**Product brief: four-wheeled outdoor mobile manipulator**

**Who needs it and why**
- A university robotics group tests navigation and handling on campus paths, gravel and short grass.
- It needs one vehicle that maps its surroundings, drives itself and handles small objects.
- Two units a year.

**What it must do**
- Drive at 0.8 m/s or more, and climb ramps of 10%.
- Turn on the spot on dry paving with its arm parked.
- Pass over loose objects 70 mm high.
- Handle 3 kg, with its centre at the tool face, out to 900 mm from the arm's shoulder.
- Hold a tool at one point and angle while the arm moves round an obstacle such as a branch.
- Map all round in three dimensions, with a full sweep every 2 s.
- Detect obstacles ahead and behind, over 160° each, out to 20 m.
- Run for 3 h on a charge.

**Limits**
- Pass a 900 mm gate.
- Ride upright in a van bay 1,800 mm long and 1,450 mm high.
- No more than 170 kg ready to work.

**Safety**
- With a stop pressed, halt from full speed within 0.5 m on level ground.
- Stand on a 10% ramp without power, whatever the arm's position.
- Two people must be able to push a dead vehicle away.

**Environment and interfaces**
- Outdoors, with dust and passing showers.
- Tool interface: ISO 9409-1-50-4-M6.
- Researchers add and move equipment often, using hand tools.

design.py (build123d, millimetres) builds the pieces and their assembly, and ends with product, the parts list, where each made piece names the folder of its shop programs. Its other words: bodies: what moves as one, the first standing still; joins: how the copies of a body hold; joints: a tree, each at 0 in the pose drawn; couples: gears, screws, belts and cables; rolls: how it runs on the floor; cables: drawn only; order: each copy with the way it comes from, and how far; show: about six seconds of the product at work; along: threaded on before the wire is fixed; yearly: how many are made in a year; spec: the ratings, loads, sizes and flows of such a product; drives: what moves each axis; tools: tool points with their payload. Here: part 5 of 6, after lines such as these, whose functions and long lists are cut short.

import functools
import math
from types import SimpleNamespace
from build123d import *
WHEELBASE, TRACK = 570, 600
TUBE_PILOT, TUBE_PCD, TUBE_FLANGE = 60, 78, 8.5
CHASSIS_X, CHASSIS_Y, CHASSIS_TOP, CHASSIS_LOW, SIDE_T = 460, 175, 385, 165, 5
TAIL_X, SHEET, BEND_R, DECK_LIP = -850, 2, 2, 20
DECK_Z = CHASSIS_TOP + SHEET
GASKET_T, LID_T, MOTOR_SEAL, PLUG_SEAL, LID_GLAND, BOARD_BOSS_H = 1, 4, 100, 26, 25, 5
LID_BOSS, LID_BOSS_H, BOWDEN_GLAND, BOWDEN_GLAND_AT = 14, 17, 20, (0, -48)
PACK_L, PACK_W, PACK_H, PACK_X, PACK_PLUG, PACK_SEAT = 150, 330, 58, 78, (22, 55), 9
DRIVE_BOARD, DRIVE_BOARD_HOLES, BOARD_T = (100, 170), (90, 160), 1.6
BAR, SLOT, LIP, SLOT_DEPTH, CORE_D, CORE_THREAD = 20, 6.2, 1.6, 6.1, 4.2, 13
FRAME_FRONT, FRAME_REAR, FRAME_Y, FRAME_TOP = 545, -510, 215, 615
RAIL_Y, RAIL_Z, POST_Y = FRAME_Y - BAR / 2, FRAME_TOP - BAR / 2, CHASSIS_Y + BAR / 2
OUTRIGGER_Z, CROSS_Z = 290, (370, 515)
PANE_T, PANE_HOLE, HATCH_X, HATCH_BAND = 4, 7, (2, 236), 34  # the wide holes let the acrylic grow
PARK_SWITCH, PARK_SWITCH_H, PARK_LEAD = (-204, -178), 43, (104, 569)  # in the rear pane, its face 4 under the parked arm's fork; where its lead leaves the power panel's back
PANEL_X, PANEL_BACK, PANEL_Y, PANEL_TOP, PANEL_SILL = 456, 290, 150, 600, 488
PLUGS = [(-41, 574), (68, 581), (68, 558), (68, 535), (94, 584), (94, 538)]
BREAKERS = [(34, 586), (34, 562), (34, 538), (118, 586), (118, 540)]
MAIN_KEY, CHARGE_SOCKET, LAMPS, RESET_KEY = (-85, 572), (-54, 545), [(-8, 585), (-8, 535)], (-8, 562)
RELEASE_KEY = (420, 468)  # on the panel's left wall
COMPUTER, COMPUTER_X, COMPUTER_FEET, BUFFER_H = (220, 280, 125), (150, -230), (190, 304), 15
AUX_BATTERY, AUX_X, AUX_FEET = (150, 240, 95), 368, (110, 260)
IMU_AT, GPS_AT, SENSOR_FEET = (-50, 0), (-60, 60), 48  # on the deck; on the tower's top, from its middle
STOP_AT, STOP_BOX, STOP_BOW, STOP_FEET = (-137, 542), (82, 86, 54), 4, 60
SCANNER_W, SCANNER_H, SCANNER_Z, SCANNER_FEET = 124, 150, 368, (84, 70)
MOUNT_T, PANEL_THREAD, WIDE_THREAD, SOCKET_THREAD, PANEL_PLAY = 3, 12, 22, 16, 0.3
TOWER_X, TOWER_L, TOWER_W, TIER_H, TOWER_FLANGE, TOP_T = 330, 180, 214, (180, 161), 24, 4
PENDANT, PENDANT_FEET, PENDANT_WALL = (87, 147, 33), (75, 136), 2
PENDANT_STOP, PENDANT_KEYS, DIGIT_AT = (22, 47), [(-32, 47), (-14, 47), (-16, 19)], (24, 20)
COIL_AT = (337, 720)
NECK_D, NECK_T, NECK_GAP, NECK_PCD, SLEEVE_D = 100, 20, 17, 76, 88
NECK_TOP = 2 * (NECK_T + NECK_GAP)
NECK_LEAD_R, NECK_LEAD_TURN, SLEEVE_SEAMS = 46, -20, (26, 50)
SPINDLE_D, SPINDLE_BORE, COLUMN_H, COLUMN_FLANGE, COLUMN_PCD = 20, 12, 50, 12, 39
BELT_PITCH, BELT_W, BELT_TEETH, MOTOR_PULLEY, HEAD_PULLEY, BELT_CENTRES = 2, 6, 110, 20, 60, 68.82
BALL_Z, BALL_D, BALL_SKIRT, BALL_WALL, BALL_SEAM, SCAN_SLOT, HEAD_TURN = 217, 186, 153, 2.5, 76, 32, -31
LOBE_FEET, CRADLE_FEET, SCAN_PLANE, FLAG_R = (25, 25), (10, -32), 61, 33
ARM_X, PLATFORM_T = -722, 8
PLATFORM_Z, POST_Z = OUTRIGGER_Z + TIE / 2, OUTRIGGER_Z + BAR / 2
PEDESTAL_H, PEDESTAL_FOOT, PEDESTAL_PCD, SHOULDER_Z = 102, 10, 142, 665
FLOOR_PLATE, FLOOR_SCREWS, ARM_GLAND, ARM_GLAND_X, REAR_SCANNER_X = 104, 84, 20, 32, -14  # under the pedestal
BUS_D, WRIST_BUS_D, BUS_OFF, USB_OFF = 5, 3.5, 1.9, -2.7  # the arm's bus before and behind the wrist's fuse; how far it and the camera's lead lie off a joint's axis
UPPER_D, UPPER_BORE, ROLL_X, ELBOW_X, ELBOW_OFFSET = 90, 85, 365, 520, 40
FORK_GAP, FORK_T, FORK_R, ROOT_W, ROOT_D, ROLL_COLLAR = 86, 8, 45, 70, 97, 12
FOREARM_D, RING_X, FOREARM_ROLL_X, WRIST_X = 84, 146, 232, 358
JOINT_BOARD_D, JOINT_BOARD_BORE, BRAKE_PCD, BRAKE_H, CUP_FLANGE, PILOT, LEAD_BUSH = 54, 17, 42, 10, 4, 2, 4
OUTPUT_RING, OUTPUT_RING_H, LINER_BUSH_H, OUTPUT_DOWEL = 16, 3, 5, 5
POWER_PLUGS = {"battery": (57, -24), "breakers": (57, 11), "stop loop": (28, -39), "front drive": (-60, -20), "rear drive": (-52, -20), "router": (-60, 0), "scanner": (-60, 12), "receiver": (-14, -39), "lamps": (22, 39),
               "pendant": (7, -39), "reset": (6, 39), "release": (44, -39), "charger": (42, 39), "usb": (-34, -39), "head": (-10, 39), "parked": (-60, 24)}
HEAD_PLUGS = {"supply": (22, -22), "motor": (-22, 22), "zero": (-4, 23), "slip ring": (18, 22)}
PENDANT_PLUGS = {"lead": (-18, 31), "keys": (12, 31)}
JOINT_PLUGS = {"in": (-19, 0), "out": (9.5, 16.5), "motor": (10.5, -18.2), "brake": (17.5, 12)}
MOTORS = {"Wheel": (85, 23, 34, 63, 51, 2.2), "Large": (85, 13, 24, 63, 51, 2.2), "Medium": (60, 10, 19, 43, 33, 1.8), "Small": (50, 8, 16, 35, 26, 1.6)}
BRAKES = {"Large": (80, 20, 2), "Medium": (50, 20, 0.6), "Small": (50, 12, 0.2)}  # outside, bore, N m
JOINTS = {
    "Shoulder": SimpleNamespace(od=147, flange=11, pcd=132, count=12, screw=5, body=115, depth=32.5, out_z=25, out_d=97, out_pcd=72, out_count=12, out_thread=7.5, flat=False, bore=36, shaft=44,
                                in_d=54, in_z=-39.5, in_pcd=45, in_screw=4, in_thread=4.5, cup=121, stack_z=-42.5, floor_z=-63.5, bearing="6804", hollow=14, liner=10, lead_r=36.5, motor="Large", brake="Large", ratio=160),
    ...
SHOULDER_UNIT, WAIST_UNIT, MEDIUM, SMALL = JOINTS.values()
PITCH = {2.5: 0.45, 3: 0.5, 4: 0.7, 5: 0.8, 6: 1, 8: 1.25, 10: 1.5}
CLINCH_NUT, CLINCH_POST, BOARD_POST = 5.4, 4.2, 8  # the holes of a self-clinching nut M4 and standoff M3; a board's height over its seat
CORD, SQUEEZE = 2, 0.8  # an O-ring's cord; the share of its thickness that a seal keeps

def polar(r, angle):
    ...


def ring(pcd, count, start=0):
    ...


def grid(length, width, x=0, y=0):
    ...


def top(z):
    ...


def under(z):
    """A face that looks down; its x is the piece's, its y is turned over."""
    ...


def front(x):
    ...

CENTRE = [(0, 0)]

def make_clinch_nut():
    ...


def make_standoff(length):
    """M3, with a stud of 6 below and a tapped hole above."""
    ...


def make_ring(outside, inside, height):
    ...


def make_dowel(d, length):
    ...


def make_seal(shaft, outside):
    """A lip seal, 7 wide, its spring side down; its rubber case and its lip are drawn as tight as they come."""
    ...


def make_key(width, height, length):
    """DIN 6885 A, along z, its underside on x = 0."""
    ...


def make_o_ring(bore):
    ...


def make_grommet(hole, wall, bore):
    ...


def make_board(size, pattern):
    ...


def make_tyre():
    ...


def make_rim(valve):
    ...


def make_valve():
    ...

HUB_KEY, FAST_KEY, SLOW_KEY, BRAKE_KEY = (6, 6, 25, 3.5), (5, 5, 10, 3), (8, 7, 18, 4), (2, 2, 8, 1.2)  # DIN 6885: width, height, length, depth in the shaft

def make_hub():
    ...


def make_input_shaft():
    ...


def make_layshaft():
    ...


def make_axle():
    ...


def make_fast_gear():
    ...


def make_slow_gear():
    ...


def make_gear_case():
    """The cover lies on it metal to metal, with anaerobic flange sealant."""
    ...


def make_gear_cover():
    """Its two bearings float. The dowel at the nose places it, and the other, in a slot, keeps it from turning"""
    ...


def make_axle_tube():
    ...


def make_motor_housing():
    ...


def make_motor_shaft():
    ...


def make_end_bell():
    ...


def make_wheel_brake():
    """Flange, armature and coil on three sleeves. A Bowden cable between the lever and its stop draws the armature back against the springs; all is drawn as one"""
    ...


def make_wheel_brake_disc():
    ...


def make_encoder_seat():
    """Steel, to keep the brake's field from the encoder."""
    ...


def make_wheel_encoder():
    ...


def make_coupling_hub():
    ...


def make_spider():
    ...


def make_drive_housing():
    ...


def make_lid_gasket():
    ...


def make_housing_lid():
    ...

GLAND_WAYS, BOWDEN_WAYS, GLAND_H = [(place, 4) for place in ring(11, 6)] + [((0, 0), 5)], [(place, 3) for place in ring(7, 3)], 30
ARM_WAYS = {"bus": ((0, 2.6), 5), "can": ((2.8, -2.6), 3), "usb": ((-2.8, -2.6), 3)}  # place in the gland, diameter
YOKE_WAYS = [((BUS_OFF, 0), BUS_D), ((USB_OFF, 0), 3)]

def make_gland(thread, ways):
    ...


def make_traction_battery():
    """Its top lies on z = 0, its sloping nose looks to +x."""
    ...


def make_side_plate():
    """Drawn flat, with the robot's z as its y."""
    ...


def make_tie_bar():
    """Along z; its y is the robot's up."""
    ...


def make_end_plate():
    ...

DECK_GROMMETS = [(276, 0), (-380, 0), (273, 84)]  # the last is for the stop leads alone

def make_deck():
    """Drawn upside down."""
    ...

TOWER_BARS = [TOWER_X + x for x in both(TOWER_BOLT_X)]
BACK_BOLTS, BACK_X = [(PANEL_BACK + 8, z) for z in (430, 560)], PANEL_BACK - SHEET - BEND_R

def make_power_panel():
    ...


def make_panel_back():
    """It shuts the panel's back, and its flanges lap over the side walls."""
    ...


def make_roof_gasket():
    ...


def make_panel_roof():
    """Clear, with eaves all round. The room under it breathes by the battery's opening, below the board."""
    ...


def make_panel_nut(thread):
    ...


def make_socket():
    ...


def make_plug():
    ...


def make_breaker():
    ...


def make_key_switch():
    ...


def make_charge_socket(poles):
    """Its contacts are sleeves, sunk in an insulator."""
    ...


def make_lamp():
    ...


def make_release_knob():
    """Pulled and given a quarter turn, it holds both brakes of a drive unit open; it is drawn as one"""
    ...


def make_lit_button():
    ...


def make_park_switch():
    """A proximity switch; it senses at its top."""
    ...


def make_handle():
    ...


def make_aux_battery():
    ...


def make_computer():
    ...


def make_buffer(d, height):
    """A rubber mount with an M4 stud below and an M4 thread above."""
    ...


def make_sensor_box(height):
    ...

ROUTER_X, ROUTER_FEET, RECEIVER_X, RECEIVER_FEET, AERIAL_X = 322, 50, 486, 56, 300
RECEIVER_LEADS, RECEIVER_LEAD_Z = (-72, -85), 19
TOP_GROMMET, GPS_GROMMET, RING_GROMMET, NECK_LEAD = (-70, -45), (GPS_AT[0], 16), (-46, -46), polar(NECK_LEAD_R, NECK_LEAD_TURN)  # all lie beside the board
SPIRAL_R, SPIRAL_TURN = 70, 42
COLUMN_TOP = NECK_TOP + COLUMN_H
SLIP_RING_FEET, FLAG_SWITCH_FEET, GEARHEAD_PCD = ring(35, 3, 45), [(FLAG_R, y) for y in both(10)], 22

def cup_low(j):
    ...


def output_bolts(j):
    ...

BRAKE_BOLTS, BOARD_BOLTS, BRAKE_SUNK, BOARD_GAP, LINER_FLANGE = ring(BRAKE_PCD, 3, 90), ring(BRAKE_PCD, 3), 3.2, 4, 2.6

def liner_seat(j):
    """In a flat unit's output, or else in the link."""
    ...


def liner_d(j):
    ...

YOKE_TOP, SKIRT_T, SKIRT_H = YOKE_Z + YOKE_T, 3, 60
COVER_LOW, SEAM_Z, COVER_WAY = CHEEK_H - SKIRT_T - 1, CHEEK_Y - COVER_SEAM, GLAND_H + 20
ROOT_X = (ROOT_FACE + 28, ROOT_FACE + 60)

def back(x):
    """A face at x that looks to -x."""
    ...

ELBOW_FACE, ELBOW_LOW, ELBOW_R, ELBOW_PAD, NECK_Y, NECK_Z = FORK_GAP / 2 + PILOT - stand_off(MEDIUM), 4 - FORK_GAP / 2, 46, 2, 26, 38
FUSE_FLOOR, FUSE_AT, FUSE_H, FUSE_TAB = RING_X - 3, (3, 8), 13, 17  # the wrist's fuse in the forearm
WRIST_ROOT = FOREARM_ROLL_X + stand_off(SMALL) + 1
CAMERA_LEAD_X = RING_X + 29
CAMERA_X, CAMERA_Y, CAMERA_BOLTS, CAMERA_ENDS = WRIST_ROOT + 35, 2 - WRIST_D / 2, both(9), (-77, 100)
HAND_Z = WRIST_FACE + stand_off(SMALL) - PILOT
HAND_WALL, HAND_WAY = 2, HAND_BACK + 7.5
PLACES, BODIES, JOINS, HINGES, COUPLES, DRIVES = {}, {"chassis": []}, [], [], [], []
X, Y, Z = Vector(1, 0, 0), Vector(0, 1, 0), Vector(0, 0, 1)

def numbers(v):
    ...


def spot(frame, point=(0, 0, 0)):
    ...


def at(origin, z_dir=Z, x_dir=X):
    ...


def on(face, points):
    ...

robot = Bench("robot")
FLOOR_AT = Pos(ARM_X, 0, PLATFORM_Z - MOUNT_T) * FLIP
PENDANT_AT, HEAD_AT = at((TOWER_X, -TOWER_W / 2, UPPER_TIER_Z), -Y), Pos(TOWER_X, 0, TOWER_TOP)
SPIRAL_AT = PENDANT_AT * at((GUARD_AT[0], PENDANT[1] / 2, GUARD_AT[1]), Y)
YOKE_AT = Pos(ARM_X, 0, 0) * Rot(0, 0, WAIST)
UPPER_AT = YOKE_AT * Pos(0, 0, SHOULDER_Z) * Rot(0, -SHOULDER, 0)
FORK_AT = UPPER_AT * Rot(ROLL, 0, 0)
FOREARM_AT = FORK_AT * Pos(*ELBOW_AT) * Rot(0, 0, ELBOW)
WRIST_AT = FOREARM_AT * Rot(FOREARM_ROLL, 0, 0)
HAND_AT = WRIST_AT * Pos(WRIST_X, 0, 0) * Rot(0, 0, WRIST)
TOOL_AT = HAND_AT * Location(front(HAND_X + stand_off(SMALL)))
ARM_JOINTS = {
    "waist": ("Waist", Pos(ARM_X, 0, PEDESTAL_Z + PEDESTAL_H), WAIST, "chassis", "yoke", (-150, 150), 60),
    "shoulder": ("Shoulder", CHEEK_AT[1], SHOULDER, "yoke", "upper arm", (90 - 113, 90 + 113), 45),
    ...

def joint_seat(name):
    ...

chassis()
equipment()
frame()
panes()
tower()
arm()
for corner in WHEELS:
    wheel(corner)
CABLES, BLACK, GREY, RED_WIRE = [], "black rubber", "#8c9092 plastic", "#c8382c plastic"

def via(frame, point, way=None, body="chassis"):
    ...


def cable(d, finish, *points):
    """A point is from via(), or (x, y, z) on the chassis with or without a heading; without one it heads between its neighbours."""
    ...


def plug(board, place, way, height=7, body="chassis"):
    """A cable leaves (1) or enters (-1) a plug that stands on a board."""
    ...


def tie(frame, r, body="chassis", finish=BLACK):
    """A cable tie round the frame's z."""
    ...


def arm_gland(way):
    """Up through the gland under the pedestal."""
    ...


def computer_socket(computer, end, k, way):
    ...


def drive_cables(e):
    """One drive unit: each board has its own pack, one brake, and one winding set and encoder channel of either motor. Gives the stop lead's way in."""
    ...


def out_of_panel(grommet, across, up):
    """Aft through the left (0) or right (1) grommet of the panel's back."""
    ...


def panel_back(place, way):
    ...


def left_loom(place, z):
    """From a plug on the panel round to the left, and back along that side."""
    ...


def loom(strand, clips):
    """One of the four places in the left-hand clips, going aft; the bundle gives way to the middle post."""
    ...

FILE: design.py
def payload_cables():
    board = PLACES["Power board"][0]
    cable(6, RED_WIRE, (AUX_X - 52, 0, DECK_Z + AUX_BATTERY[2] + 12, Z), (345, -40, 550), (405, -82, 570), panel_back(MAIN_KEY, -1))
    cable(6, RED_WIRE, panel_back((MAIN_KEY[0] + 3, MAIN_KEY[1] - 3), 1), (405, -55, 545), (412, 70, 520), plug(board, POWER_PLUGS["battery"], -1, 11))
    charger = lambda x, way: plug(board, (POWER_PLUGS["charger"][0] + x, POWER_PLUGS["charger"][1]), way)
    cable(4, BLACK, panel_back(CHARGE_SOCKET, 1), (420, -20, 552), (414, 70, 578), charger(2.5, -1))
    cable(4, BLACK, charger(-2.5, 1), (380, 80, 570), (326, 24, 530), (AUX_X - 52, 9, DECK_Z + AUX_BATTERY[2] + 12, -Z))
    cable(3, BLACK, plug(board, POWER_PLUGS["release"], 1), (416, 122, 496), (419, 126, 478), (RELEASE_KEY[0], PANEL_Y - 12, RELEASE_KEY[1], Y))
    for k, (breaker, socket) in enumerate(zip(BREAKERS, PLUGS[1:])):
        cable(3, RED_WIRE, plug(board, (POWER_PLUGS["breakers"][0], POWER_PLUGS["breakers"][1] + k - 2), 1, 11), (412 - 2 * k, min(breaker[0] + 25, 108), breaker[1] - 9), panel_back(breaker, -1))
        cable(3, RED_WIRE, panel_back((breaker[0], breaker[1] + 3), 1), (428, (breaker[0] + socket[0]) / 2, socket[1] + 2), panel_back(socket, -1))
    for k, lamp in enumerate(LAMPS):
        cable(2, GREY, plug(board, (POWER_PLUGS["lamps"][0] + 5 * k - 5, POWER_PLUGS["lamps"][1]), 1), (402, 20, lamp[1]), panel_back(lamp, -1))
    cable(3, BLACK, plug(board, POWER_PLUGS["head"], 1), (375, 95, 586), (420, 72, 584), panel_back((PLUGS[1][0] + 3, PLUGS[1][1]), -1))
    cable(3, BLACK, plug(board, POWER_PLUGS["reset"], 1), (394, 20, RESET_KEY[1] + 4), panel_back(RESET_KEY, -1))
    cable(2.5, GREY, plug(board, POWER_PLUGS["parked"], 1), *[(x, *PARK_LEAD, -X) for x in (BACK_X + 10, BACK_X - 4)], (190, 90, 566), (0, -40, 562), (-160, -150, 566), (*PARK_SWITCH, FRAME_TOP + PANE_T - 12, Z))
    cable(3, BLACK, plug(board, POWER_PLUGS["stop loop"], 1), (392, 20, 515), (415, -38, 560), panel_back(PLUGS[0], -1))
    cable(5, BLACK, (PANEL_X + 54, *PLUGS[0], X), (528, -62, 562), (508, -92, 530), (512, -118, 478), (540, STOP_AT[0] + 3, 466), (FRAME_FRONT + 14, STOP_AT[0], STOP_AT[1] - 50, Z), (FRAME_FRONT + 14, STOP_AT[0], STOP_AT[1] - 39, Z))
    head_board = PLACES["Head controller board"][0]
    cable(4, RED_WIRE, (PANEL_X + 54, *PLUGS[1], X), (524, 92, 606), (486, 124, 680), (420, 122, 815), (386, 108, 856, -Y + Z), (360, 50, 915), plug(head_board, HEAD_PLUGS["supply"], -1))
    cable(5, BLACK, *left_loom(PLUGS[2], 548), (272, 130, 500), (280, 72, 462), computer_socket(0, 1, 2, -1))
    cable(5, BLACK, (PANEL_X + 54, *PLUGS[3], X), (540, 80, 540), (575, 88, 500), (574, 82, 430), (572, SCANNER_W / 2 - 1, SCANNER_Z + 41, -Y))
    cable(5, BLACK, *left_loom(PLUGS[4], 570), *loom(0, 2), (-40, 160, 560), (-85, 105, 480), computer_socket(1, 1, 2, -1))
    waist_in = lambda y: via(arm_board("waist"), (JOINT_PLUGS["in"][0], y, BOARD_T + 2.2), (0, 1, -0.3))
    cable(BUS_D, BLACK, *left_loom(PLUGS[5], 530), *loom(1, 5), (-505, 146, 418), (-585, 90, 335), (-622, 40, 268), (-666, 2, 246, -X), *arm_gland("bus"), (ARM_X + 18, 16, 316), (ARM_X - 6, 22, 318), waist_in(-3))
    cable(3, GREY, computer_socket(1, -1, 2, 1), (-400, 84, 445), (-505, 110, 412), (-580, 76, 335), (-624, 30, 272), (-668, 6, 252, -X), *arm_gland("can"), (ARM_X + 22, 22, 313), (ARM_X - 6, 28, 316), waist_in(3))  # the arm's CAN
    cable(3, GREY, plug(board, POWER_PLUGS["usb"], 1), (326, 100, 507), *out_of_panel(0, -2.2, 2.4), (270, 74, 524), (248, 68, 542), (50, 60, 542, -X), (10, 60, 490), computer_socket(0, -1, 2, -1))  # the pendant's USB
    rear = lambda x, way: via(FLOOR_AT, (REAR_SCANNER_X + x, -30, 20), Y * way)
    cable(4, BLACK, plug(board, POWER_PLUGS["scanner"], 1), (316, 104, 538), *out_of_panel(0, 2.4, 2.6), (270, 102, 522), (268, 140, 560), (250, 172, 584), *loom(2, 5), (-500, 138, 426), (-582, 112, 335), (-630, 106, 268), (-700, 80, 270), rear(-12, 1))
    cable(4, GREY, rear(12, -1), (-700, 66, 270), (-628, 94, 264), (-570, 70, 335), (-490, 60, 410), (-400, 34, 445), computer_socket(1, -1, 1, -1))
    # The front scanner's network lead has its spare length tied to the right outrigger
    spare = [(515, -150, 314), (556, -167, 310), (600, -186, 303), (636, -194, 303, X), (650, -184, 304), (636, -172, 303, -X), (560, -168, 305), (505, -166, 322)]
    cable(4, BLACK, (564, SCANNER_W / 2 - 1, SCANNER_Z + 41, Y), (564, 88, 390), (556, 70, 345), (510, -20, 330), (498, -120, 318), *spare, (484, -160, 372), (450, -166, 410), (320, -166, 435), (280, -158, 440), (273, -110, 436),
          (273, -40, 436, Y), (273, 8, 438), computer_socket(0, 1, 1, -1))
    for x, finish in ((566, RED_WIRE), (590, BLACK), (628, BLACK)):
        tie(at((x, -POST_Y, OUTRIGGER_Z + 1), X, Y), 17, finish=finish)
    tie(at((TOWER_BARS[1], TOWER_W / 2 + 55, FRAME_TOP + BAR / 2), Y), 16)
    cable(4, GREY, computer_socket(0, -1, 0, 1), (-40, 0, 450), computer_socket(1, 1, 0, -1))
    cable(3, BLACK, (IMU_AT[0] + 27, IMU_AT[1], DECK_Z + 12, X), (-5, -12, 420), computer_socket(0, -1, -1, -1))
    router = (ROUTER_X - 40, BAR + 12 - FRAME_Y)
    cable(3, RED_WIRE, plug(board, POWER_PLUGS["router"], 1), (314, 70, 545), (312, -40, 520), *out_of_panel(1, 3.8, 2.8), (270, -88, 522), (268, -135, 546), (262, -168, 552), (*router, 550, X))
    cable(4, GREY, (*router, 520, -X), (268, -160, 505), (276, -100, 462), computer_socket(0, 1, -2, -1))
    cable(3, BLACK, (AERIAL_X + 10, -FRAME_Y - 16, RAIL_Z, -X), (AERIAL_X - 22, -FRAME_Y - 12, RAIL_Z - 22), (266, -200, 575), (*router, 570, X))
    for k, z in enumerate(RECEIVER_LEADS):  # taut from the rail to the receiver's side, 40 clear of the tyre
        cable(3, RED_WIRE, plug(board, (POWER_PLUGS["receiver"][0] + 5 * k - 2.5, POWER_PLUGS["receiver"][1]), 1), (345, 60, 514), (315, -50, 509), *out_of_panel(1, -3.8 * k, 4.2 - 1.4 * k), (272, -92, 528), (272, -140, 590 + 4 * k),
              (276, -180, 621, -Y), (284, -222, 622 + 3 * k), (305, -236, 598 - 3 * k), (372, -235, 560 - 3.5 * k, X * 5 - Z * 3), (RECEIVER_X - 47, -FRAME_Y - RECEIVER_LEAD_Z, RAIL_Z + z, X))
    cable(8, "white plastic", (364, -235, 563), (380, -235, 553.5))  # a sleeve keeps the two together
    for e, end in ((1, "front"), (-1, "rear")):  # the stop leads go from the panel's back straight down through the deck, and on inside the chassis
        x, y = DECK_GROMMETS[2][0], DECK_GROMMETS[2][1] - 2.6 * e
        below = [(x + 4, 52, 348), (WHEELBASE / 2, 16, 346)] if e > 0 else [(x - 30, y, 348, -X), (-200, 36, 346), (20 - WHEELBASE / 2, 4, 343)]
        cable(5, BLACK, plug(board, POWER_PLUGS[f"{end} drive"], 1), (316 - 4 * e, 106, 518), *out_of_panel(0, -2.6 * e, -2.4), (x - 4, y, 486, -Z), (x, y, DECK_Z + 8, -Z), (x, y, CHASSIS_TOP - 6, -Z), *below, *drive_cables(e))


def tower_cables():
    board, face = PLACES["Head controller board"][0], PLACES["Pendant board"][0]
    hole = lambda place: [via(HEAD_AT, (*place, z), -Z) for z in (3, -7)]
    cable(3, RED_WIRE, via(HEAD_AT, (-BELT_CENTRES, -17, COLUMN_TOP - 75), -Y), via(HEAD_AT, (-71, -41, 34)), *hole(TOP_GROMMET), via(HEAD_AT, (-48, -34, -42)), plug(board, HEAD_PLUGS["motor"], -1))
    down = lambda r, z, way=None: via(HEAD_AT, (*polar(r, NECK_LEAD_TURN), z), way)
    cable(2.5, "#e0c030 plastic", via(HEAD_AT, (FLAG_R - 3, -4, COLUMN_TOP + 12), -Y), via(HEAD_AT, (28, -22, COLUMN_TOP)), down(35, NECK_TOP + 26, -Z), down(43, NECK_TOP + COLUMN_FLANGE + 3), down(NECK_LEAD_R, NECK_TOP, -Z),
          down(NECK_LEAD_R, -TOP_T - 12, -Z), via(HEAD_AT, (20, -24, -44)), plug(board, HEAD_PLUGS["zero"], -1))
    tie(HEAD_AT * Pos(0, 0, NECK_GAP + NECK_T / 2 - 1), NECK_D / 2 + 1.3)
    cable(3, BLACK, via(HEAD_AT, (GPS_AT[0], GPS_AT[1] - 27, 12), -Y), *hole(GPS_GROMMET), (272, 16, 700), (270, 18, 610, -Z), (230, 26, 548), (50, 30, 542, -X), (10, 30, 490), computer_socket(0, -1, 1, -1))
    cable(4, BLACK, via(HEAD_AT, (0, 0, NECK_TOP - NECK_T - 34), -Z), via(HEAD_AT, (-10, -10, 8), -X - Y), via(HEAD_AT, (-36, -36, 14), -X - Y), *hole(RING_GROMMET), via(HEAD_AT, (-26, -44, -40)),
          via(HEAD_AT, (8, -32, -42)), plug(board, HEAD_PLUGS["slip ring"], -1))
    cable(4, BLACK, via(HEAD_AT, (0, 0, NECK_TOP + 12), Z, "head"), via(HEAD_AT, (0, 0, BALL_Z - 30), Z, "head"))
    cable(4, GREY, plug(board, (HEAD_PLUGS["supply"][0] - 6, HEAD_PLUGS["supply"][1]), 1), (320, 20, 860), (282, -10, 690), (275, -20, 600, -Z), (279, -26, 480), computer_socket(0, 1, -1, -1))
    for k, (x, y) in enumerate([*PENDANT_KEYS, PENDANT_STOP, DIGIT_AT]):
        cable(1.6, RED_WIRE, via(PENDANT_AT, (x, y, PENDANT[2] - (12 if k < 4 else 7)), -Z), via(PENDANT_AT, ((x + 16) / 2, (y + 8) / 2, 10)), via(face, (PENDANT_PLUGS["keys"][0] + 2 * k - 4, PENDANT_PLUGS["keys"][1], -7), Z))
    # The pendant's long lead hangs in a coil below it, and runs on in one length to the power board
    guard = [via(SPIRAL_AT, (polar(SPIRAL_R, a)[0] - SPIRAL_R, 0, 20 + polar(SPIRAL_R, a)[1]), Vector(-polar(1, a)[1], 0, polar(1, a)[0])) for a in (0, SPIRAL_TURN)]
    coil = []
    for k in range(42):
        turn, angle = k // 8, 160 + 45 * k
        r, y = (97, 88, 79, 96, 87, 92)[turn], -117 - 4.6 * k / 8 - 5 * (turn > 2)
        coil.append((COIL_AT[0] + polar(r, angle)[0], y, COIL_AT[1] + polar(r, angle)[1], Vector(-polar(1, angle)[1], 0, polar(1, angle)[0])))
    cable(7, GREY, via(face, (*PENDANT_PLUGS["lead"], -7), -Z), via(PENDANT_AT, (0, 30, 11)), via(SPIRAL_AT, (0, 0, -14), Z), *guard, (282, -124, 1030), (272, -122, 980, -Z), (272, -120, 850), *coil,
          (290, -190, 660), (225, -226, 640), (134, -226, 590), (55, -226, 530), (-22, -218, 492), (-36, -186, 455), (10, -174, 428, X), (200, -172, 428, X), (264, -150, 452), (266, -100, 494),
          *[(*p[:3], X) for p in out_of_panel(1, 0, -2.8)[::-1]], (332, -42, 504), (365, 70, 508), plug(PLACES["Power board"][0], POWER_PLUGS["pendant"], -1))
    for angle in (125, 300):  # the cords that tie the coil
        knot = at((COIL_AT[0] + polar(88, angle)[0], -132, COIL_AT[1] + polar(88, angle)[1]), (-polar(1, angle)[1], 0, polar(1, angle)[0]), Y)
        cable(4, "#e04a34 plastic", via(knot, (-34, 30, -12)), *[via(knot, (polar(21, a)[0], polar(19, a)[1], (a - 450) / 60)) for a in range(180, 901, 60)], via(knot, (-30, -22, 25)))


def arm_board(name):
    return joint_seat(name) * Location(under(cup_low(JOINTS[ARM_JOINTS[name][0]]) - BRAKE_H - BOARD_GAP))


def through(name, x):
    """Along a joint's liner from its board to its output, x off the axis."""
    size, _, _, fixed, driven, _, _ = ARM_JOINTS[name]
    return via(arm_board(name), (x, 0, BOARD_T), -Z, fixed), via(joint_seat(name), (x, 0, JOINTS[size].out_z), Z, driven)


def arm_cables():
    """One bus of eight cores in a soft jacket runs from board to board; it twists in the liners on the joints' axes. Its contacts go into their plugs after it is drawn through."""
    leaves, enters = {}, {}
    for name, (size, _, _, fixed, _, _, _) in ARM_JOINTS.items():
        j, (_, stack, length, gap, _, _), seat, board = JOINTS[size], MOTORS[JOINTS[size].motor], joint_seat(name), arm_board(name)
        rear, coil_end = cup_low(j) - BRAKE_H, j.stack_z - (stack + length) / 2
        lead = lambda r, z, way=None: via(seat, (*polar(r, 60), z), way, fixed)
        if j.flat:
            cable(3, "#e07a1e plastic", lead(max(gap / 2 + 2.5, j.lead_r), coil_end), lead(j.lead_r, j.floor_z - 2, -Z), lead(j.lead_r, rear - BOARD_GAP, -Z))
        else:  # straight down from the windings, and round the board's rim
            cable(3, "#e07a1e plastic", lead(j.lead_r, coil_end, -Z), lead(j.lead_r, rear, -Z), lead(j.lead_r - 9, rear - 9, (*polar(-1, 60), 0)), lead(BRAKE_PCD / 2, rear - BOARD_GAP - BOARD_T - 1.5))
        cable(2, RED_WIRE, via(seat, (*polar(BRAKE_PCD / 2 + 1, -62), rear), None, fixed), via(board, (*JOINT_PLUGS["brake"], -1.6), None, fixed))
        out, into = JOINT_PLUGS["out"], JOINT_PLUGS["in"]
        leaves[name] = via(board, (*out, BOARD_T + 2.2), (-out[0], -out[1], 4), fixed), via(board, (4, 6, BOARD_T + 5), None, fixed), *through(name, 0 if j is SMALL else BUS_OFF)
        enters[name] = via(board, (*into, BOARD_T + 2.2), (0, 1, -0.1), fixed)
    enters["elbow"] = via(arm_board("elbow"), (*JOINT_PLUGS["in"], BOARD_T + 2.2), -X, "forearm")
    yoke = lambda *p, way=None: via(YOKE_AT, p, way, "yoke")
    up_the_cheek = lambda x, aside: (yoke(x, 0, YOKE_TOP - 10, way=Z), yoke(x, 0, YOKE_TOP + GLAND_H, way=Z), yoke(x, 24, YOKE_TOP + COVER_WAY, way=Y), yoke(x, 54, YOKE_TOP + COVER_WAY, way=Y), yoke(x, 90, YOKE_TOP + 62),
                              yoke(aside, 142, SHOULDER_Z - 84), yoke(aside, 162, SHOULDER_Z - 42))
    cable(BUS_D, BLACK, *leaves["waist"], *up_the_cheek(BUS_OFF, -17), via(arm_board("shoulder"), (*JOINT_PLUGS["in"], BOARD_T + BUS_D / 2), -Y, "yoke"))
    upper = lambda *p, way=None: via(UPPER_AT, p, way, "upper arm")
    along_upper = lambda x: (upper(x, 34, 0, way=-Y), upper(32, x, 0, way=X), upper(180, 10 + x, -20), upper(280, x - 14, -6))
    cable(BUS_D, BLACK, *leaves["shoulder"], *along_upper(BUS_OFF), enters["upper arm roll"])
    fork, low = lambda *p, way=None: via(FORK_AT, p, way, "fork"), -FORK_GAP / 2 - FORK_T
    forearm = lambda *p, way=None: via(FOREARM_AT, p, way, "forearm")
    round_elbow = lambda y: (fork(ROOT_X[1] - 10, y, -4, way=X), fork(ROOT_X[1] + 14, y, low + 12, way=-Z), fork(ROOT_X[1] + 14, y, low, way=-Z), fork(ELBOW_X - 26, 21 + y, low - 17), fork(ELBOW_X, ELBOW_OFFSET + y, low, way=Z),
                             forearm(y, 0, ELBOW_LOW - 6, way=Z))
    cable(BUS_D, "#1e3c34 plastic", *leaves["upper arm roll"], *round_elbow(BUS_OFF), enters["elbow"])
    along_forearm = lambda y: (forearm(40, y, -24, way=X), forearm(RING_X, y, -24, way=X))
    fuse = lambda y, way: forearm(FUSE_FLOOR + FUSE_H, FUSE_AT[0] + y, FUSE_AT[1], way=X * way)
    cable(BUS_D, BLACK, via(arm_board("elbow"), (*JOINT_PLUGS["out"], BOARD_T + 2.2), X, "forearm"), forearm(27, -14, -35), forearm(31, -3, -28), *along_forearm(-BUS_OFF), forearm(171, -2, -8, way=Z), fuse(-6, -1))
    cable(WRIST_BUS_D, BLACK, fuse(6, 1), forearm(170, -2, 4), forearm(174, -14, -10), enters["forearm roll"])
    wrist_ = lambda *p, way=None: via(WRIST_AT, p, way, "wrist")
    cable(WRIST_BUS_D, BLACK, *leaves["forearm roll"], wrist_(WRIST_ROOT + 10, 0, 0, way=X), wrist_(WRIST_X - 48, 0, -27, way=X), wrist_(WRIST_X - 29, 0, -29, way=X), enters["wrist pitch"])
    hand, crown = lambda *p, way=None: via(HAND_AT, p, way, "hand"), HAND_Z + FORK_T
    cable(WRIST_BUS_D, BLACK, *leaves["wrist pitch"], hand(0, 0, crown, way=Z), hand(24, 0, crown + 16, way=X), hand(HAND_WAY, 0, crown, way=-Z), hand(HAND_WAY, 0, 26, way=-Z), enters["tool roll"])
    cable(3, BLACK, *leaves["tool roll"], via(TOOL_AT, (0, 0, 0.5), Z, "tool"))
    # The camera's lead has its spare length beside the pedestal. It runs with the bus inside the arm as far as the forearm, and crosses the forearm's roll in a free loop
    spare = (-480, -70, 430), (-600, -120, 395), (-668, -166, 385), (-700, -178, 420), (-728, -166, 385), (-712, -134, 335), (ARM_X + 22, -126, PLATFORM_Z, -Z), (ARM_X + 27, -90, 258), (ARM_X + 29, -22, 246, Y)
    over_board = lambda name, x, y: via(arm_board(name), (x, y, BOARD_T + 5), None, ARM_JOINTS[name][3])
    loop = forearm(CAMERA_LEAD_X + 2, -80, -18), forearm(196, -112, -34), forearm(228, -120, -2), forearm(228, -96, 36), wrist_(FOREARM_ROLL_X + 6, -62, 16)
    cable(3, GREY, computer_socket(1, -1, -2, 1), *spare, *arm_gland("usb"), (ARM_X + 12, 0, 316), *through("waist", USB_OFF), *up_the_cheek(USB_OFF, 0), over_board("shoulder", -2, 10), *through("shoulder", USB_OFF),
          *along_upper(USB_OFF), *through("upper arm roll", USB_OFF), *round_elbow(USB_OFF), forearm(11, 3, -36.5), forearm(27, 10, -35.5), forearm(31, 4, -28), *along_forearm(-USB_OFF), forearm(171, -12, -15),
          forearm(CAMERA_LEAD_X, -33, 0, way=-Y), forearm(CAMERA_LEAD_X, -46, 0, way=-Y), *loop, wrist_(CAMERA_X - 22, CAMERA_Y - 16, 0, way=X))
    tie(FOREARM_AT * Location(front(CAMERA_LEAD_X + 22)), FOREARM_D / 2 + 1.3, "forearm")


payload_cables()
tower_cables()

arm_cables()


# ---------------------------------------------------------------- the pieces: made or bought

BILLET, SHEET_ALLOY, PROFILE, GEAR_STEEL, RIM_STEEL = "aluminium 6061-T6", "aluminium 5052-H32", "aluminium 6063-T6", "case-hardening steel 16MnCr5", "structural steel S355"
WHITE, IVORY, RED, BLACK_ANODISED, MAGNETS = "white paint", "#dcdccf paint", "#f0564a plastic", "black anodised aluminium", "steel ring with neodymium magnets"
MOTOR_NAMES = {"Wheel": "frameless torque motor 85 x 23, bore 51, 2.4 N m, two winding sets for 73 V, each with a thermistor", "Large": "frameless torque motor 85 x 13, bore 51, 1.4 N m, 48 V, 0.3 N m/A",
               "Medium": "frameless torque motor 60 x 10, bore 33, 0.5 N m, 48 V, 0.18 N m/A", "Small": "frameless torque motor 50 x 8, bore 26, 0.25 N m, 48 V, 0.14 N m/A"}
REDUCERS = {"Shoulder": "strain wave reducer, hollow unit 32, 160 to 1, 137 N m, bore 36, with crossed roller bearing", "Waist": "strain wave reducer, hollow unit 25, 100 to 1, 67 N m, bore 29, with crossed roller bearing",
            "Medium": "strain wave reducer, flat hollow unit 20, 160 to 1, 34 N m on average, 64 peak, flange 90 with holes on 84, with crossed roller bearing",
            "Small": "strain wave reducer, flat hollow unit 14, 100 to 1, 7.7 N m on average, 19 peak, flange 70 with holes on 64, with crossed roller bearing"}
WHEEL_ENCODER, SLIP_RING = "absolute magnetic kit encoder 5 V, 14 bit, two SSI channels, bore 8", "capsule slip ring, 12 ways, 2 A"
STOP_STATION, FLAT_SCANNER = "emergency stop station 82 x 86, 40 mm head, 2 NC", "laser scanner 30 m, 190 degrees, IP67, 24 V 6 W"
HEAD_MOTOR = "planetary gear motor 28 mm, 12 V, 220 rpm, 0.2 N m, with encoder"
WHEEL_BRAKE = "spring-applied brake 1 N m, 24 V 11 W, bore 8, 56 x 32, with flange and hand release lever"
SMALL_SCANNER = "laser scanner 30 m, 270 degrees, IP64, 12 V 8 W"


def made(material, finish):
    return {"material": material, "finish": finish}


def bought(name, material, finish, grams, tapping=None):
    return {"bought": name, "material": material, "finish": finish, "grams": grams, **({"threads": tapping} if tapping else {})}


def threads(face, points, d, depth, pitch=None, male=False):
    return [{"male": male, "d": d, "pitch": pitch or PITCH[d], "from": numbers(p.position), "to": numbers(spot(p, (0, 0, -depth)))} for p in on(face, points)]


def fitting(name, finish, grams, thread=PANEL_THREAD):
    return bought(name, "PA6", finish, grams, threads(top(0), CENTRE, thread, 12, 1, True))


def standoff(length, grams):
    return bought(f"hexagon standoff M3 x {length}, male and female", "brass", "nickel", grams, threads(top(0), CENTRE, 3, 6, male=True) + threads(top(length), CENTRE, 3, 6.5))


def buffer(height):
    return bought(f"rubber buffer 15 x {height}, M4 stud and M4 thread", "rubber", "black rubber", height / 2, threads(top(0), CENTRE, 4, 10, male=True) + threads(top(height), CENTRE, 4, 7))


def panel_nut(thread, grams, pitch=1):
    return bought(f"knurled panel nut M{thread} x {pitch}", "brass", "nickel", grams, threads(top(3), CENTRE, thread, 3, pitch))


def joint_pieces(size, housing, output, wave, liner):
    """The pieces of one joint size, with the grams of those that are bought."""
    j = JOINTS[size]
    return {
        f"{size} reducer housing": bought(REDUCERS[size], "alloy steel", "grey steel", housing),
        f"{size} reducer output": bought(REDUCERS[size], "bearing steel", "bright steel", output, threads(top(j.out_z), output_bolts(j), j.screw, j.out_thread)),
        f"{size} reducer input": bought(REDUCERS[size], "alloy steel", "bright steel", wave, threads(under(j.in_z), ring(j.in_pcd, 6), j.in_screw, j.in_thread)),
        f"{size} cable liner": bought(f"flanged cable tube {liner_d(j)} x {j.liner} for a hollow reducer, flange {liner_seat(j):g}, cut to length", "stainless steel", "stainless steel", liner),
        f"{size} motor cup": made(BILLET, "aluminium"),
        f"{size} rotor shaft": made("aluminium 7075-T6", "aluminium"),
    }


def motor_pieces(size, stator, windings, rotor):
    return {
        f"{size} motor stator": bought(MOTOR_NAMES[size], "laminated silicon steel", "steel", stator),
        f"{size} motor windings": bought(MOTOR_NAMES[size], "copper, potted", "copper", windings),
        f"{size} motor rotor": bought(MOTOR_NAMES[size], MAGNETS, "nickel", rotor),
    }


def brake_pieces(size, watts, magnet, disc):
    outside, bore, torque = BRAKES[size]
    name = f"spring-applied hollow brake {outside}, {torque} N m, 48 V {watts} W, bore {bore}"
    return {f"{size} brake": bought(name, "steel", "blackened steel", magnet, threads(under(-BRAKE_H), BOARD_BOLTS, 3, 6)), f"{size} brake disc": bought(name, "steel", "steel", disc)}


SCREWS = {"Cap": "ISO4762", "Button": "ISO7380", "Countersunk": "ISO10642", "Set": "ISO4026", "Tapping": "TAPPING"}
PIECES = {
    "Tyre": bought("tubeless ATV tyre 21 x 7-10", "rubber", "black rubber", 3900),
    "Outer rim half": made(RIM_STEEL, "black paint"),
    "Inner rim half": made(RIM_STEEL, "black paint"),
    "Tyre valve": bought("snap-in tyre valve TR412", "rubber", "black rubber", 8),
    "Hub": made("steel C45", "zinc steel"),
    "Thick washer M10": bought("hardened washer DIN 6340 for M10, 28 x 4", "steel", "blackened steel", 16),
    "Key 6x6x25": bought("parallel key DIN 6885 A 6 x 6 x 25", "steel", "steel", 7),
    "Key 5x5x10": bought("parallel key DIN 6885 A 5 x 5 x 10", "steel", "steel", 2),
    "Key 8x7x18": bought("parallel key DIN 6885 A 8 x 7 x 18", "steel", "steel", 7),
    "Key 2x2x8": bought("parallel key DIN 6885 A 2 x 2 x 8", "steel", "steel", 0.25),
    "Gear case": made(BILLET, "aluminium"),
    "Gear cover": made(BILLET, "aluminium"),
    "Sealing washer M5": bought("sealing ring DIN 7603 A 5 x 9 x 1", "copper", "copper", 0.4),
    "Sealing washer M4": bought("sealing washer 4.2 x 9 x 1 with a bonded rubber face", "stainless steel", "stainless steel", 0.3),
    "Input shaft": made(GEAR_STEEL, "blackened steel"),
    "Layshaft": made(GEAR_STEEL, "blackened steel"),
    "Axle": made("alloy steel 42CrMo4", "blackened steel"),
    "Fast gear": made(GEAR_STEEL, "blackened steel"),
    "Slow gear": made(GEAR_STEEL, "blackened steel"),
    "Axle tube": made(BILLET, BLACK_ANODISED),
    "Lip seal 12x22": bought("rotary shaft seal 12 x 22 x 7, type A, nbr", "rubber NBR", "black rubber", 4),
    "Lip seal 25x40": bought("rotary shaft seal 25 x 40 x 7, type A, nbr", "rubber NBR", "black rubber", 9),
    "Dowel 5x16": {"bought": "ISO2338 5x16"},
    "Dowel 5x10": {"bought": "ISO2338 5x10"},
    "Dowel 6x16": {"bought": "ISO2338 6x16"},
    "Coupling hub": bought("jaw coupling hub 26, bore 10", "aluminium", "aluminium", 16, threads(front(13), [(0, 6)], 4, 8)),
    "Coupling spider": bought("elastomer spider 26 for a jaw coupling, 92 Shore A", "TPU", "red plastic", 4),
    "Motor housing": made(BILLET, BLACK_ANODISED),
    "Motor shaft": made("steel C45", "blackened steel"),
    "End bell": made(BILLET, BLACK_ANODISED),
    "Wheel brake": bought(WHEEL_BRAKE, "mild steel S235", "zinc steel", 385),
    "Wheel brake disc": bought(WHEEL_BRAKE, "steel hub, aluminium disc with linings", "blackened steel", 25),
    "Encoder seat": made("steel C45", "zinc steel"),
    "Wheel encoder": bought(WHEEL_ENCODER, "PBT", "black plastic", 18),
    "Wheel encoder disc": bought(WHEEL_ENCODER, "steel", "steel", 12),
    "Drive housing": made("aluminium A356", "aluminium"),
    "O-ring 100x2": {"bought": "ORING 100x2"},
    "O-ring 56x2": {"bought": "ORING 56x2"},
    "O-ring 26x2": {"bought": "ORING 26x2"},
    "Lid gasket": made("rubber NBR", "black rubber"),
    "Housing lid": made(SHEET_ALLOY, "aluminium"),
    "Lid gland": bought("cable gland M25 x 1.5 with sealing ring and an insert for six cables of 4 and one of 5, IP68", "PA6", "black plastic", 22, threads(top(0), CENTRE, LID_GLAND, 10, 1.5, True)),
    "Arm gland": bought("cable gland M20 x 1.5 with sealing ring and an insert for cables of 5, 3 and 3, IP68", "PA6", "black plastic", 14, threads(top(0), CENTRE, ARM_GLAND, 10, 1.5, True)),
    "Yoke gland": bought("cable gland M20 x 1.5 with sealing ring and an insert for cables of 5 and 3, IP68", "PA6", "black plastic", 14, threads(top(0), CENTRE, ARM_GLAND, 10, 1.5, True)),
    "Bowden gland": bought("cable gland M20 x 1.5 with sealing ring and an insert for three cables of 3, IP68", "PA6", "black plastic", 14, threads(top(0), CENTRE, BOWDEN_GLAND, 10, 1.5, True)),
    "Brake release knob": fitting("locking pull knob M12 with twin Bowden cable and a signal contact", "black plastic", 14),
    "Drive controller board": made("FR4", "green"),
    "Standoff M3x8": standoff(BOARD_POST, 2),
    "Standoff M3x45": standoff(45, 9),
    "Traction battery": bought("lithium iron phosphate battery pack 73 V 380 Wh with protection, balancer and thermistor", "cells in a PC-ABS case", "dark grey plastic", 5000),
    "Spacer sleeve M5": bought("spacer sleeve 7 x 5.2 x 9", "stainless steel", "stainless steel", 1.2),
    "Pack charge socket": fitting("keyed circular charging socket M16, 4 poles, 100 V 5 A, IP67 when open", "nickel", 20, SOCKET_THREAD),
    "Grommet 20": bought("rubber grommet for a hole of 20 in a wall of 2", "rubber", "black rubber", 2),
    "Side plate": made(BILLET, "black paint"),
    "Tie bar": made(BILLET, "aluminium"),
    "End plate": made(SHEET_ALLOY, "#26282a paint"),
    "Deck": made(SHEET_ALLOY, "aluminium"),
    "Clinch nut M4": {"bought": "CLINCH M4"},
    "Clinch standoff M3x10": {"bought": "STANDOFF M3x10"},
    "Clinch standoff M3x12": {"bought": "STANDOFF M3x12"},
    "Blue button": fitting("lit push button 22 mm, 12 V, blue", "#2b6df0 plastic", 14, WIDE_THREAD),
    "Amber button": fitting("lit push button 22 mm, 12 V, amber", "#e0802a plastic", 14, WIDE_THREAD),
    "Blue lamp": fitting("LED signal lamp 12 V 20 mA, blue", "#2b6df0 plastic", 5),
    "Panel nut M12": panel_nut(PANEL_THREAD, 2),
    "Panel nut M16": panel_nut(SOCKET_THREAD, 3),
    "Panel nut M20": panel_nut(ARM_GLAND, 3.5, 1.5),
    "Panel nut M22": panel_nut(WIDE_THREAD, 4),
    "Panel nut M25": panel_nut(LID_GLAND, 4.5, 1.5),
    "Rubber buffer": buffer(BUFFER_H),
    "Computer": bought("fanless industrial computer 24 V 45 W", "aluminium case", "black paint", 3200),
    "Inertial unit": bought("inertial measurement unit 5 V 0.5 W, USB", "aluminium case", "orange paint", 55),
    "Satellite receiver": bought("satellite receiver with patch antenna 5 V 1 W, USB", "ABS", "white plastic", 70),
    "Payload battery": bought("lithium iron phosphate battery 48 V 10 Ah with protection and thermistor", "cells in an ABS case", "#c9c8c0 plastic", 4600),
    "Power panel": made(SHEET_ALLOY, "#4a4844 paint"),
    "Panel back": made(SHEET_ALLOY, "#4a4844 paint"),
    "Roof gasket": made("foam", "black rubber"),
    "Panel roof": made("acrylic", "clear"),
    "Panel socket": fitting("keyed circular panel socket M12, 4 poles, 12 A", "#1f4fa8 plastic", 9),
    "Plug": bought("keyed circular cable plug with locking ring, 4 poles, 12 A", "PA6", "black plastic", 10),
    "Circuit breaker": fitting("lit toggle circuit breaker 24 V 5 A", "#a6e05a plastic", 14),
    "Arm breaker": fitting("lit toggle circuit breaker 65 V 12 A", "#a6e05a plastic", 14),
    "Key switch": fitting("key switch 22 mm, 60 V 20 A", "black plastic", 30, WIDE_THREAD),
    "Charge socket": fitting("keyed circular charging socket M16, 3 poles, 60 V 5 A", "nickel", 20, SOCKET_THREAD),
    "Green lamp": fitting("LED signal lamp 24 V 20 mA, green", "#d5f0b4 plastic", 5),
    "Reset button": fitting("lit push button 12 mm, 48 V, green", "#d5f0b4 plastic", 6),
    "Release button": fitting("push button 12 mm, 60 V 2 A, black", "black plastic", 6),
    "Park switch": bought("inductive proximity switch M12, 24 V, non-flush, range 10 mm on steel and aluminium alike, IP67", "brass", "nickel", 30, threads(top(0), CENTRE, PANEL_THREAD, 12, 1, True)),
    "Handle": bought("panel handle, 80 between centres", "aluminium", "#8a857c paint", 28, threads(under(0), ring(80, 2), 4, 10)),
    "Power board": made("FR4", "green"),
    "Top rail": made(PROFILE, "aluminium"),
    "Corner post": made(PROFILE, "aluminium"),
    "Middle post": made(PROFILE, "aluminium"),
    "Short crossbar": made(PROFILE, "aluminium"),
    "Long crossbar": made(PROFILE, "aluminium"),
    "Front left outrigger": made(PROFILE, "aluminium"),
    "Front right outrigger": made(PROFILE, "aluminium"),
    "Rear left outrigger": made(PROFILE, "aluminium"),
    "Rear right outrigger": made(PROFILE, "aluminium"),
    "Front bumper bar": made(PROFILE, "aluminium"),
    "Rear bumper bar": made(PROFILE, "aluminium"),
    "Front bumper foam": made("foam", RED),
    "Rear bumper foam": made("foam", RED),
    "Bumper cap": made("PA12", RED),
    "Slot nut M5": bought("slot nut for profile 20, slot 6, M5", "mild steel", "zinc steel", 1.8, threads(top(1.5), CENTRE, 5, 5)),
    "Washer M5": {"bought": "ISO7089 M5"},
    "Wide washer M5": bought("wide washer 5.3 x 15 x 1", "stainless steel", "stainless steel", 1.2),
    "Cable clip": bought("rubber-lined P-clip 13, band 12, for M5", "steel", "zinc steel", 7),
    "End cap": bought("end cap for profile 20", "PA6", "black plastic", 1.4),
    "Corner bracket": bought("corner bracket 28 x 28 for profile 20", "aluminium A380", "aluminium", 10),
    "Rear pane": made("acrylic", "clear"),
    "Hatch pane": made("acrylic", "clear"),
    "Hatch frame": made("acrylic", RED),
    "Side guard": made("acrylic", "#3a3a38 plastic"),
    "Name plate": made(SHEET_ALLOY, WHITE),
    "Router": bought("wireless router with mobile data modem 12 V 6 W", "ABS", "black plastic", 240),
    "Aerial bracket": made(SHEET_ALLOY, "aluminium"),
    "Router aerial": bought("bulkhead rod antenna 2.4 GHz", "ABS", "#ecead8 plastic", 22, threads(top(0), CENTRE, 12, 6, 1, True)),
    "Stop receiver": bought("radio emergency stop receiver 24 V 3 W with antenna, 2 NC", "ABS", "#1c1c1e plastic", 380),
    "Stop box base": bought(STOP_STATION, "PC", "black plastic", 65),
    "Stop box lid": bought(STOP_STATION, "PC", "#f0c832 plastic", 110),
    "Stop box head": bought(STOP_STATION, "PC", "#c8323c plastic", 20),
    "Front scanner plate": made(SHEET_ALLOY, "black paint"),
    "Rear scanner plate": made(SHEET_ALLOY, "black paint"),
    "Horizontal scanner": bought(FLAT_SCANNER, "aluminium case", "#202428 paint", 700, threads(back(0), grid(*SCANNER_FEET, 0, -SCANNER_H / 2), 5, 10)),
    "Scanner window": bought(FLAT_SCANNER, "PC", "#120c0c plastic", 100),
    "Lower tier side": made(SHEET_ALLOY, "#4a4844 paint"),
    "Upper tier side": made(SHEET_ALLOY, "aluminium"),
    "Lower tower panel": made(SHEET_ALLOY, WHITE),
    "Upper tower panel": made(SHEET_ALLOY, WHITE),
    "Tower badge": made(SHEET_ALLOY, WHITE),
    "Tower top": made(SHEET_ALLOY, "aluminium"),
    **{f"Sealing grommet {lead}": bought(f"sealing grommet for a hole of 14 in a wall of 4 and a cable of {lead}, IP67", "rubber EPDM", "black rubber", 1.8) for lead in (3, 4)},
    "Sealing bush 7": bought("sealing cable bush for a hole of 7 and a cable of 2.5, IP67", "rubber EPDM", "black rubber", 0.4),
    "Pendant case": made("PA12", "#a5a5a0 plastic"),
    "Pendant lid": made("PA12", "#a5a5a0 plastic"),
    "Pendant board": made("FR4", "green"),
    "Spiral guard": fitting("cable gland M12 with spiral bend guard", "#b4b8ba plastic", 12),
    "Green key": fitting("square lit push button 5 V, green", "#9cf060 plastic", 7),
    "Amber key": fitting("square lit push button 5 V, amber", "#c8782a plastic", 7),
    "White key": fitting("square push button, white", "#dcdcd6 plastic", 7),
    "Legend plate": bought("legend plate 34 x 34 for a 16 mm stop button", "PVC", "#e09a28 plastic", 1),
    "Pendant stop button": fitting("emergency stop button 16 mm, 2 NC", "#c0282e plastic", 18, 16),
    "Digit display": bought("seven-segment LED display 14 mm, 5 V, with bezel, lead and plug", "PC", "#e8506e plastic", 3),
    "Green light pipe": bought("light pipe 3 mm with collar, green", "PC", "#b8f070 plastic", 0.1),
    "Yellow light pipe": bought("light pipe 3 mm with collar, yellow", "PC", "#a09a50 plastic", 0.1),
    "Red light pipe": bought("light pipe 3 mm with collar, red", "PC", "#5a1820 plastic", 0.1),
    "Head controller board": made("FR4", "green"),
    "Neck spacer": made(BILLET, "aluminium"),
    "Neck disc": made(BILLET, "aluminium"),
    "Neck sleeve": made("PA12", "#1e1e20 plastic"),
    "Bearing column": made(BILLET, "aluminium"),
    "Bearing spacer": made(BILLET, "aluminium"),
    "Spindle": made("stainless steel 303", "stainless steel"),
    "Circlip 20": {**bought("external circlip DIN 471 20 x 1.2", "spring steel", "blackened steel", 1.3), "flexible": True},
    "Motor plate": made(SHEET_ALLOY, "black paint"),
    "Head gear motor": bought(HEAD_MOTOR, "steel", "#2a2624 paint", 190, threads(top(0), ring(GEARHEAD_PCD, 2, 90), 3, 6)),
    "Head gear motor shaft": bought(HEAD_MOTOR, "steel", "steel", 7),
    "Head pulley": bought("timing pulley GT2, 60 teeth, 6 mm belt, bore 20", "aluminium", "aluminium", 30, threads(front(16), [(0, 3.5)], 3, 6)),
    "Motor pulley": bought("timing pulley GT2, 20 teeth, 6 mm belt, bore 6", "aluminium", "aluminium", 6, threads(front(8), [(0, 3.5)], 3, 5)),
    "Timing belt": {**bought("timing belt round-tooth 2 mm, 6 wide, endless, 220 long, 110 teeth", "rubber", "black rubber", 1.7), "flexible": True},
    "Zero switch": bought("slotted optical switch 5 V", "PC", "black plastic", 3),
    "Slip ring": bought(SLIP_RING, "PC", "black plastic", 30),
    "Slip ring rotor": bought(SLIP_RING, "PC", "black plastic", 8),
    "Turntable": made(BILLET, "aluminium"),
    "Dowel 3x24": {"bought": "ISO2338 3x24"},
    "Scanner cradle": made(SHEET_ALLOY, "aluminium"),
    **{name: bought(SMALL_SCANNER, "aluminium case", "black plastic", 370, threads(under(0), grid(40, 40), 3, 7)) for name in ("Head scanner", "Rear scanner")},
    "Ball lobe": made("PA12", "#e9dca4 plastic"),
    "Insert M3": {"bought": "INSERT M3x4"},
    "Encoder ring 20": bought("magnetic encoder ring 28, bore 20, ten pole pairs", "bonded ferrite", "dark grey plastic", 4),
    "Encoder ring 12": bought("magnetic encoder ring 28, bore 12, ten pole pairs", "bonded ferrite", "dark grey plastic", 6),
    "Output ring 12": bought("ring magnet 16 x 12 x 3, magnetised across its diameter", "neodymium magnet", "nickel", 2),
    "Output ring 6": bought("ring magnet 16 x 6 x 3, magnetised across its diameter", "neodymium magnet", "nickel", 3.9),
    "Liner bush 12": bought("dry plain bearing 12 x 14 x 5", "POM", "yellow plastic", 0.3),
    "Liner bush 6": bought("dry plain bearing 6 x 8 x 5", "POM", "yellow plastic", 0.15),
    "Board spacer": bought("spacer sleeve 6 x 3.2 x 4", "stainless steel", "stainless steel", 0.6),
    "Lead sleeve": bought("silicone sleeve 3 x 0.6, 8 long", "silicone", "white rubber", 0.05),
    "Cable bush 7": bought("rubber cable bush for a hole of 7, 8 long", "rubber", "black rubber", 0.3),
    "Cable bush 10": bought("rubber cable bush for a hole of 10, 6 long", "rubber", "black rubber", 0.3),
    "Cable bush 12": bought("rubber cable bush for a hole of 12, 8 long", "rubber", "black rubber", 0.5),
    "Cable bush 14": bought("rubber cable bush for a hole of 14, 11 long", "rubber", "black rubber", 0.8),
    "Cable bush 16": bought("rubber cable bush for a hole of 16, 5 long", "rubber", "black rubber", 0.5),
    "Joint driver board": made("FR4", "green"),
    "Arm platform": made(BILLET, "aluminium"),
    "Pedestal": made(BILLET, IVORY),
    "Yoke plate": made(BILLET, "aluminium"),
    "Turret skirt": made("PA12", IVORY),
    "Driven cheek": made(BILLET, "aluminium"),
    "Idle cheek": made(BILLET, "aluminium"),
    "Inner cheek cover": made("PA12", IVORY),
    "Outer cheek cover": made("PA12", IVORY),
    "Shoulder drum": made(BILLET, "aluminium"),
    "Trunnion": made("aluminium 7075-T6", "aluminium"),
    "Upper arm tube": made(BILLET, "aluminium"),
    "Roll sleeve": made(BILLET, "aluminium"),
    "Red ring": made(BILLET, "#a01e3c paint"),
    "Fork root": made(BILLET, "aluminium"),
    "Upper fork plate": made(BILLET, "aluminium"),
    "Lower fork plate": made(BILLET, "aluminium"),
    "Elbow cover": made("PA12", "#77787a plastic"),
    "Elbow buffer": buffer(30),
    "Elbow housing": {**made(BILLET, "#4c4a46 paint"), "inside": "black paint"},
    "Elbow cap": made("aluminium 7075-T6", "aluminium"),
    "Wrist fuse": bought("in-line fuse holder with a mini blade fuse, 58 V 3 A", "PA6", "black plastic", 6),
    "Forearm tube": made(BILLET, "aluminium"),
    "Black ring": made(BILLET, BLACK_ANODISED),
    "Wrist collar": made(BILLET, "#e6e0cc paint"),
    "Wrist body": made(BILLET, WHITE),
    "Wrist cap": made("PA12", "white plastic"),
    "Hand bracket": made(BILLET, WHITE),
    "Tool flange": made(BILLET, "#d2b890 paint"),
    "Tool cap": made("PA12", "white plastic"),
    "Tool socket": bought("keyed circular flange socket M8, 4 poles, 60 V 3 A", "brass", "nickel", 4),
    "Depth camera": bought("depth camera 5 V 2.5 W, USB", "ABS", "black plastic", 170),
    **joint_pieces("Shoulder", 3060, 900, 400, 62),
    **joint_pieces("Waist", 1428, 420, 200, 48),
    **joint_pieces("Medium", 483, 170, 65, 28),
    **joint_pieces("Small", 237, 85, 35, 8),
    **motor_pieces("Wheel", 325, 136, 191),
    **motor_pieces("Large", 200, 132, 120),
    **motor_pieces("Medium", 86, 52, 54),
    **motor_pieces("Small", 53, 30, 33),
    **brake_pieces("Large", 9, 310, 12),
    **brake_pieces("Medium", 6, 95, 12),
    **brake_pieces("Small", 3, 90, 14),
    **{name: {"bought": f"BEARING {name.split()[1]}"} for name in PLACES if name.endswith(("inner ring", "outer ring"))},
    **{name: {"bought": f"{SCREWS[name.split()[0]]} {name.split()[2]}"} for name in PLACES if " screw " in name},
}
for name, piece in PIECES.items():
    if "bought" not in piece:
        piece["folder"] = name.lower().replace(" ", "_")


def placed(name, piece):
    return [place * piece for place in PLACES[name]]


if __name__ == "__main__":
    assembly = Compound(children=[
        *placed("Tyre", make_tyre()),  # Tyre
        *placed("Outer rim half", make_rim(True)),  # Outer rim half
        *placed("Inner rim half", make_rim(False)),  # Inner rim half
        *placed("Tyre valve", make_valve()),  # Tyre valve
        *placed("Hub", make_hub()),  # Hub
        *placed("Thick washer M10", make_ring(28, 10.5, 4)),  # Thick washer M10
        *placed("Key 6x6x25", make_key(*HUB_KEY[:3])),  # Key 6x6x25
        *placed("Key 5x5x10", make_key(*FAST_KEY[:3])),  # Key 5x5x10
        *placed("Key 8x7x18", make_key(*SLOW_KEY[:3])),  # Key 8x7x18
        *placed("Key 2x2x8", make_key(*BRAKE_KEY[:3])),  # Key 2x2x8
        *placed("Gear case", make_gear_case()),  # Gear case
        *placed("Gear cover", make_gear_cover()),  # Gear cover
        *placed("Sealing washer M5", make_ring(9, 5.2, 1)),  # Sealing washer M5
        *placed("Sealing washer M4", make_ring(9, 4.2, 1)),  # Sealing washer M4
        *placed("Input shaft", make_input_shaft()),  # Input shaft
        *placed("Layshaft", make_layshaft()),  # Layshaft
        *placed("Axle", make_axle()),  # Axle
        *placed("Fast gear", make_fast_gear()),  # Fast gear
        *placed("Slow gear", make_slow_gear()),  # Slow gear
        *placed("Axle tube", make_axle_tube()),  # Axle tube
        *placed("Lip seal 12x22", make_seal(12, 22)),  # Lip seal 12x22
        *placed("Lip seal 25x40", make_seal(25, 40)),  # Lip seal 25x40
        *placed("Dowel 5x16", make_dowel(5, 16)),  # Dowel 5x16
        *placed("Dowel 5x10", make_dowel(OUTPUT_DOWEL, 10)),  # Dowel 5x10
        *placed("Dowel 6x16", make_dowel(6, 16)),  # Dowel 6x16
        *placed("Coupling hub", make_coupling_hub()),  # Coupling hub
        *placed("Coupling spider", make_spider()),  # Coupling spider
        *placed("Motor housing", make_motor_housing()),  # Motor housing
        *placed("Motor shaft", make_motor_shaft()),  # Motor shaft
        *placed("End bell", make_end_bell()),  # End bell
        *placed("Wheel brake", make_wheel_brake()),  # Wheel brake
        *placed("Wheel brake disc", make_wheel_brake_disc()),  # Wheel brake disc
        *placed("Encoder seat", make_encoder_seat()),  # Encoder seat
        *placed("Wheel encoder", make_wheel_encoder()),  # Wheel encoder
        *placed("Wheel encoder disc", make_ring(26, 8.04, 4)),  # Wheel encoder disc
        *placed("Drive housing", make_drive_housing()),  # Drive housing
        *placed("O-ring 100x2", make_o_ring(MOTOR_SEAL)),  # O-ring 100x2
        *placed("O-ring 56x2", make_o_ring(TUBE_PILOT - 2 * CORD)),  # O-ring 56x2
        *placed("O-ring 26x2", make_o_ring(PLUG_SEAL)),  # O-ring 26x2
        *placed("Lid gasket", make_lid_gasket()),  # Lid gasket
        *placed("Housing lid", make_housing_lid()),  # Housing lid
        *placed("Lid gland", make_gland(LID_GLAND, GLAND_WAYS)),  # Lid gland
        *placed("Arm gland", make_gland(ARM_GLAND, ARM_WAYS.values())),  # Arm gland
        *placed("Yoke gland", make_gland(ARM_GLAND, YOKE_WAYS)),  # Yoke gland
        *placed("Bowden gland", make_gland(BOWDEN_GLAND, BOWDEN_WAYS)),  # Bowden gland
        *placed("Brake release knob", make_release_knob()),  # Brake release knob
        *placed("Drive controller board", make_board(DRIVE_BOARD, DRIVE_BOARD_HOLES)),  # Drive controller board
        *placed("Standoff M3x8", make_standoff(BOARD_POST)),  # Standoff M3x8
        *placed("Standoff M3x45", make_standoff(45)),  # Standoff M3x45
        *placed("Traction battery", make_traction_battery()),  # Traction battery
        *placed("Spacer sleeve M5", make_ring(7, 5.2, PACK_SEAT)),  # Spacer sleeve M5
        *placed("Pack charge socket", make_charge_socket(4)),  # Pack charge socket
        *placed("Grommet 20", make_grommet(20, SHEET, 14)),  # Grommet 20
        *placed("Side plate", make_side_plate()),  # Side plate
        *placed("Tie bar", make_tie_bar()),  # Tie bar
        *placed("End plate", make_end_plate()),  # End plate
        *placed("Deck", make_deck()),  # Deck
        *placed("Clinch nut M4", make_clinch_nut()),  # Clinch nut M4
        *placed("Clinch standoff M3x10", make_ring(CLINCH_POST, 3, SHEET + BOARD_POST)),  # Clinch standoff M3x10
        *placed("Clinch standoff M3x12", make_ring(CLINCH_POST, 3, TOP_T + BOARD_POST)),  # Clinch standoff M3x12
        *placed("Blue button", make_lit_button()),  # Blue button
        *placed("Amber button", make_lit_button()),  # Amber button
        *placed("Blue lamp", make_lamp()),  # Blue lamp
        *placed("Panel nut M12", make_panel_nut(PANEL_THREAD)),  # Panel nut M12
        *placed("Panel nut M16", make_panel_nut(SOCKET_THREAD)),  # Panel nut M16
        *placed("Panel nut M20", make_panel_nut(ARM_GLAND)),  # Panel nut M20
        *placed("Panel nut M22", make_panel_nut(WIDE_THREAD)),  # Panel nut M22
        *placed("Panel nut M25", make_panel_nut(LID_GLAND)),  # Panel nut M25
        *placed("Rubber buffer", make_buffer(15, BUFFER_H)),  # Rubber buffer
        *placed("Computer", make_computer()),  # Computer
        *placed("Inertial unit", make_sensor_box(22)),  # Inertial unit
        *placed("Satellite receiver", make_sensor_box(30)),  # Satellite receiver
        *placed("Payload battery", make_aux_battery()),  # Payload battery
        *placed("Power panel", make_power_panel()),  # Power panel
        *placed("Panel back", make_panel_back()),  # Panel back
        *placed("Roof gasket", make_roof_gasket()),  # Roof gasket
        *placed("Panel roof", make_panel_roof()),  # Panel roof
        *placed("Panel socket", make_socket()),  # Panel socket
        *placed("Plug", make_plug()),  # Plug
        *placed("Circuit breaker", make_breaker()),  # Circuit breaker
        *placed("Arm breaker", make_breaker()),  # Arm breaker
        *placed("Key switch", make_key_switch()),  # Key switch
        *placed("Charge socket", make_charge_socket(3)),  # Charge socket
        *placed("Green lamp", make_lamp()),  # Green lamp
        *placed("Reset button", make_lamp()),  # Reset button
        *placed("Release button", make_lamp()),  # Release button
        *placed("Park switch", make_park_switch()),  # Park switch
        *placed("Handle", make_handle()),  # Handle
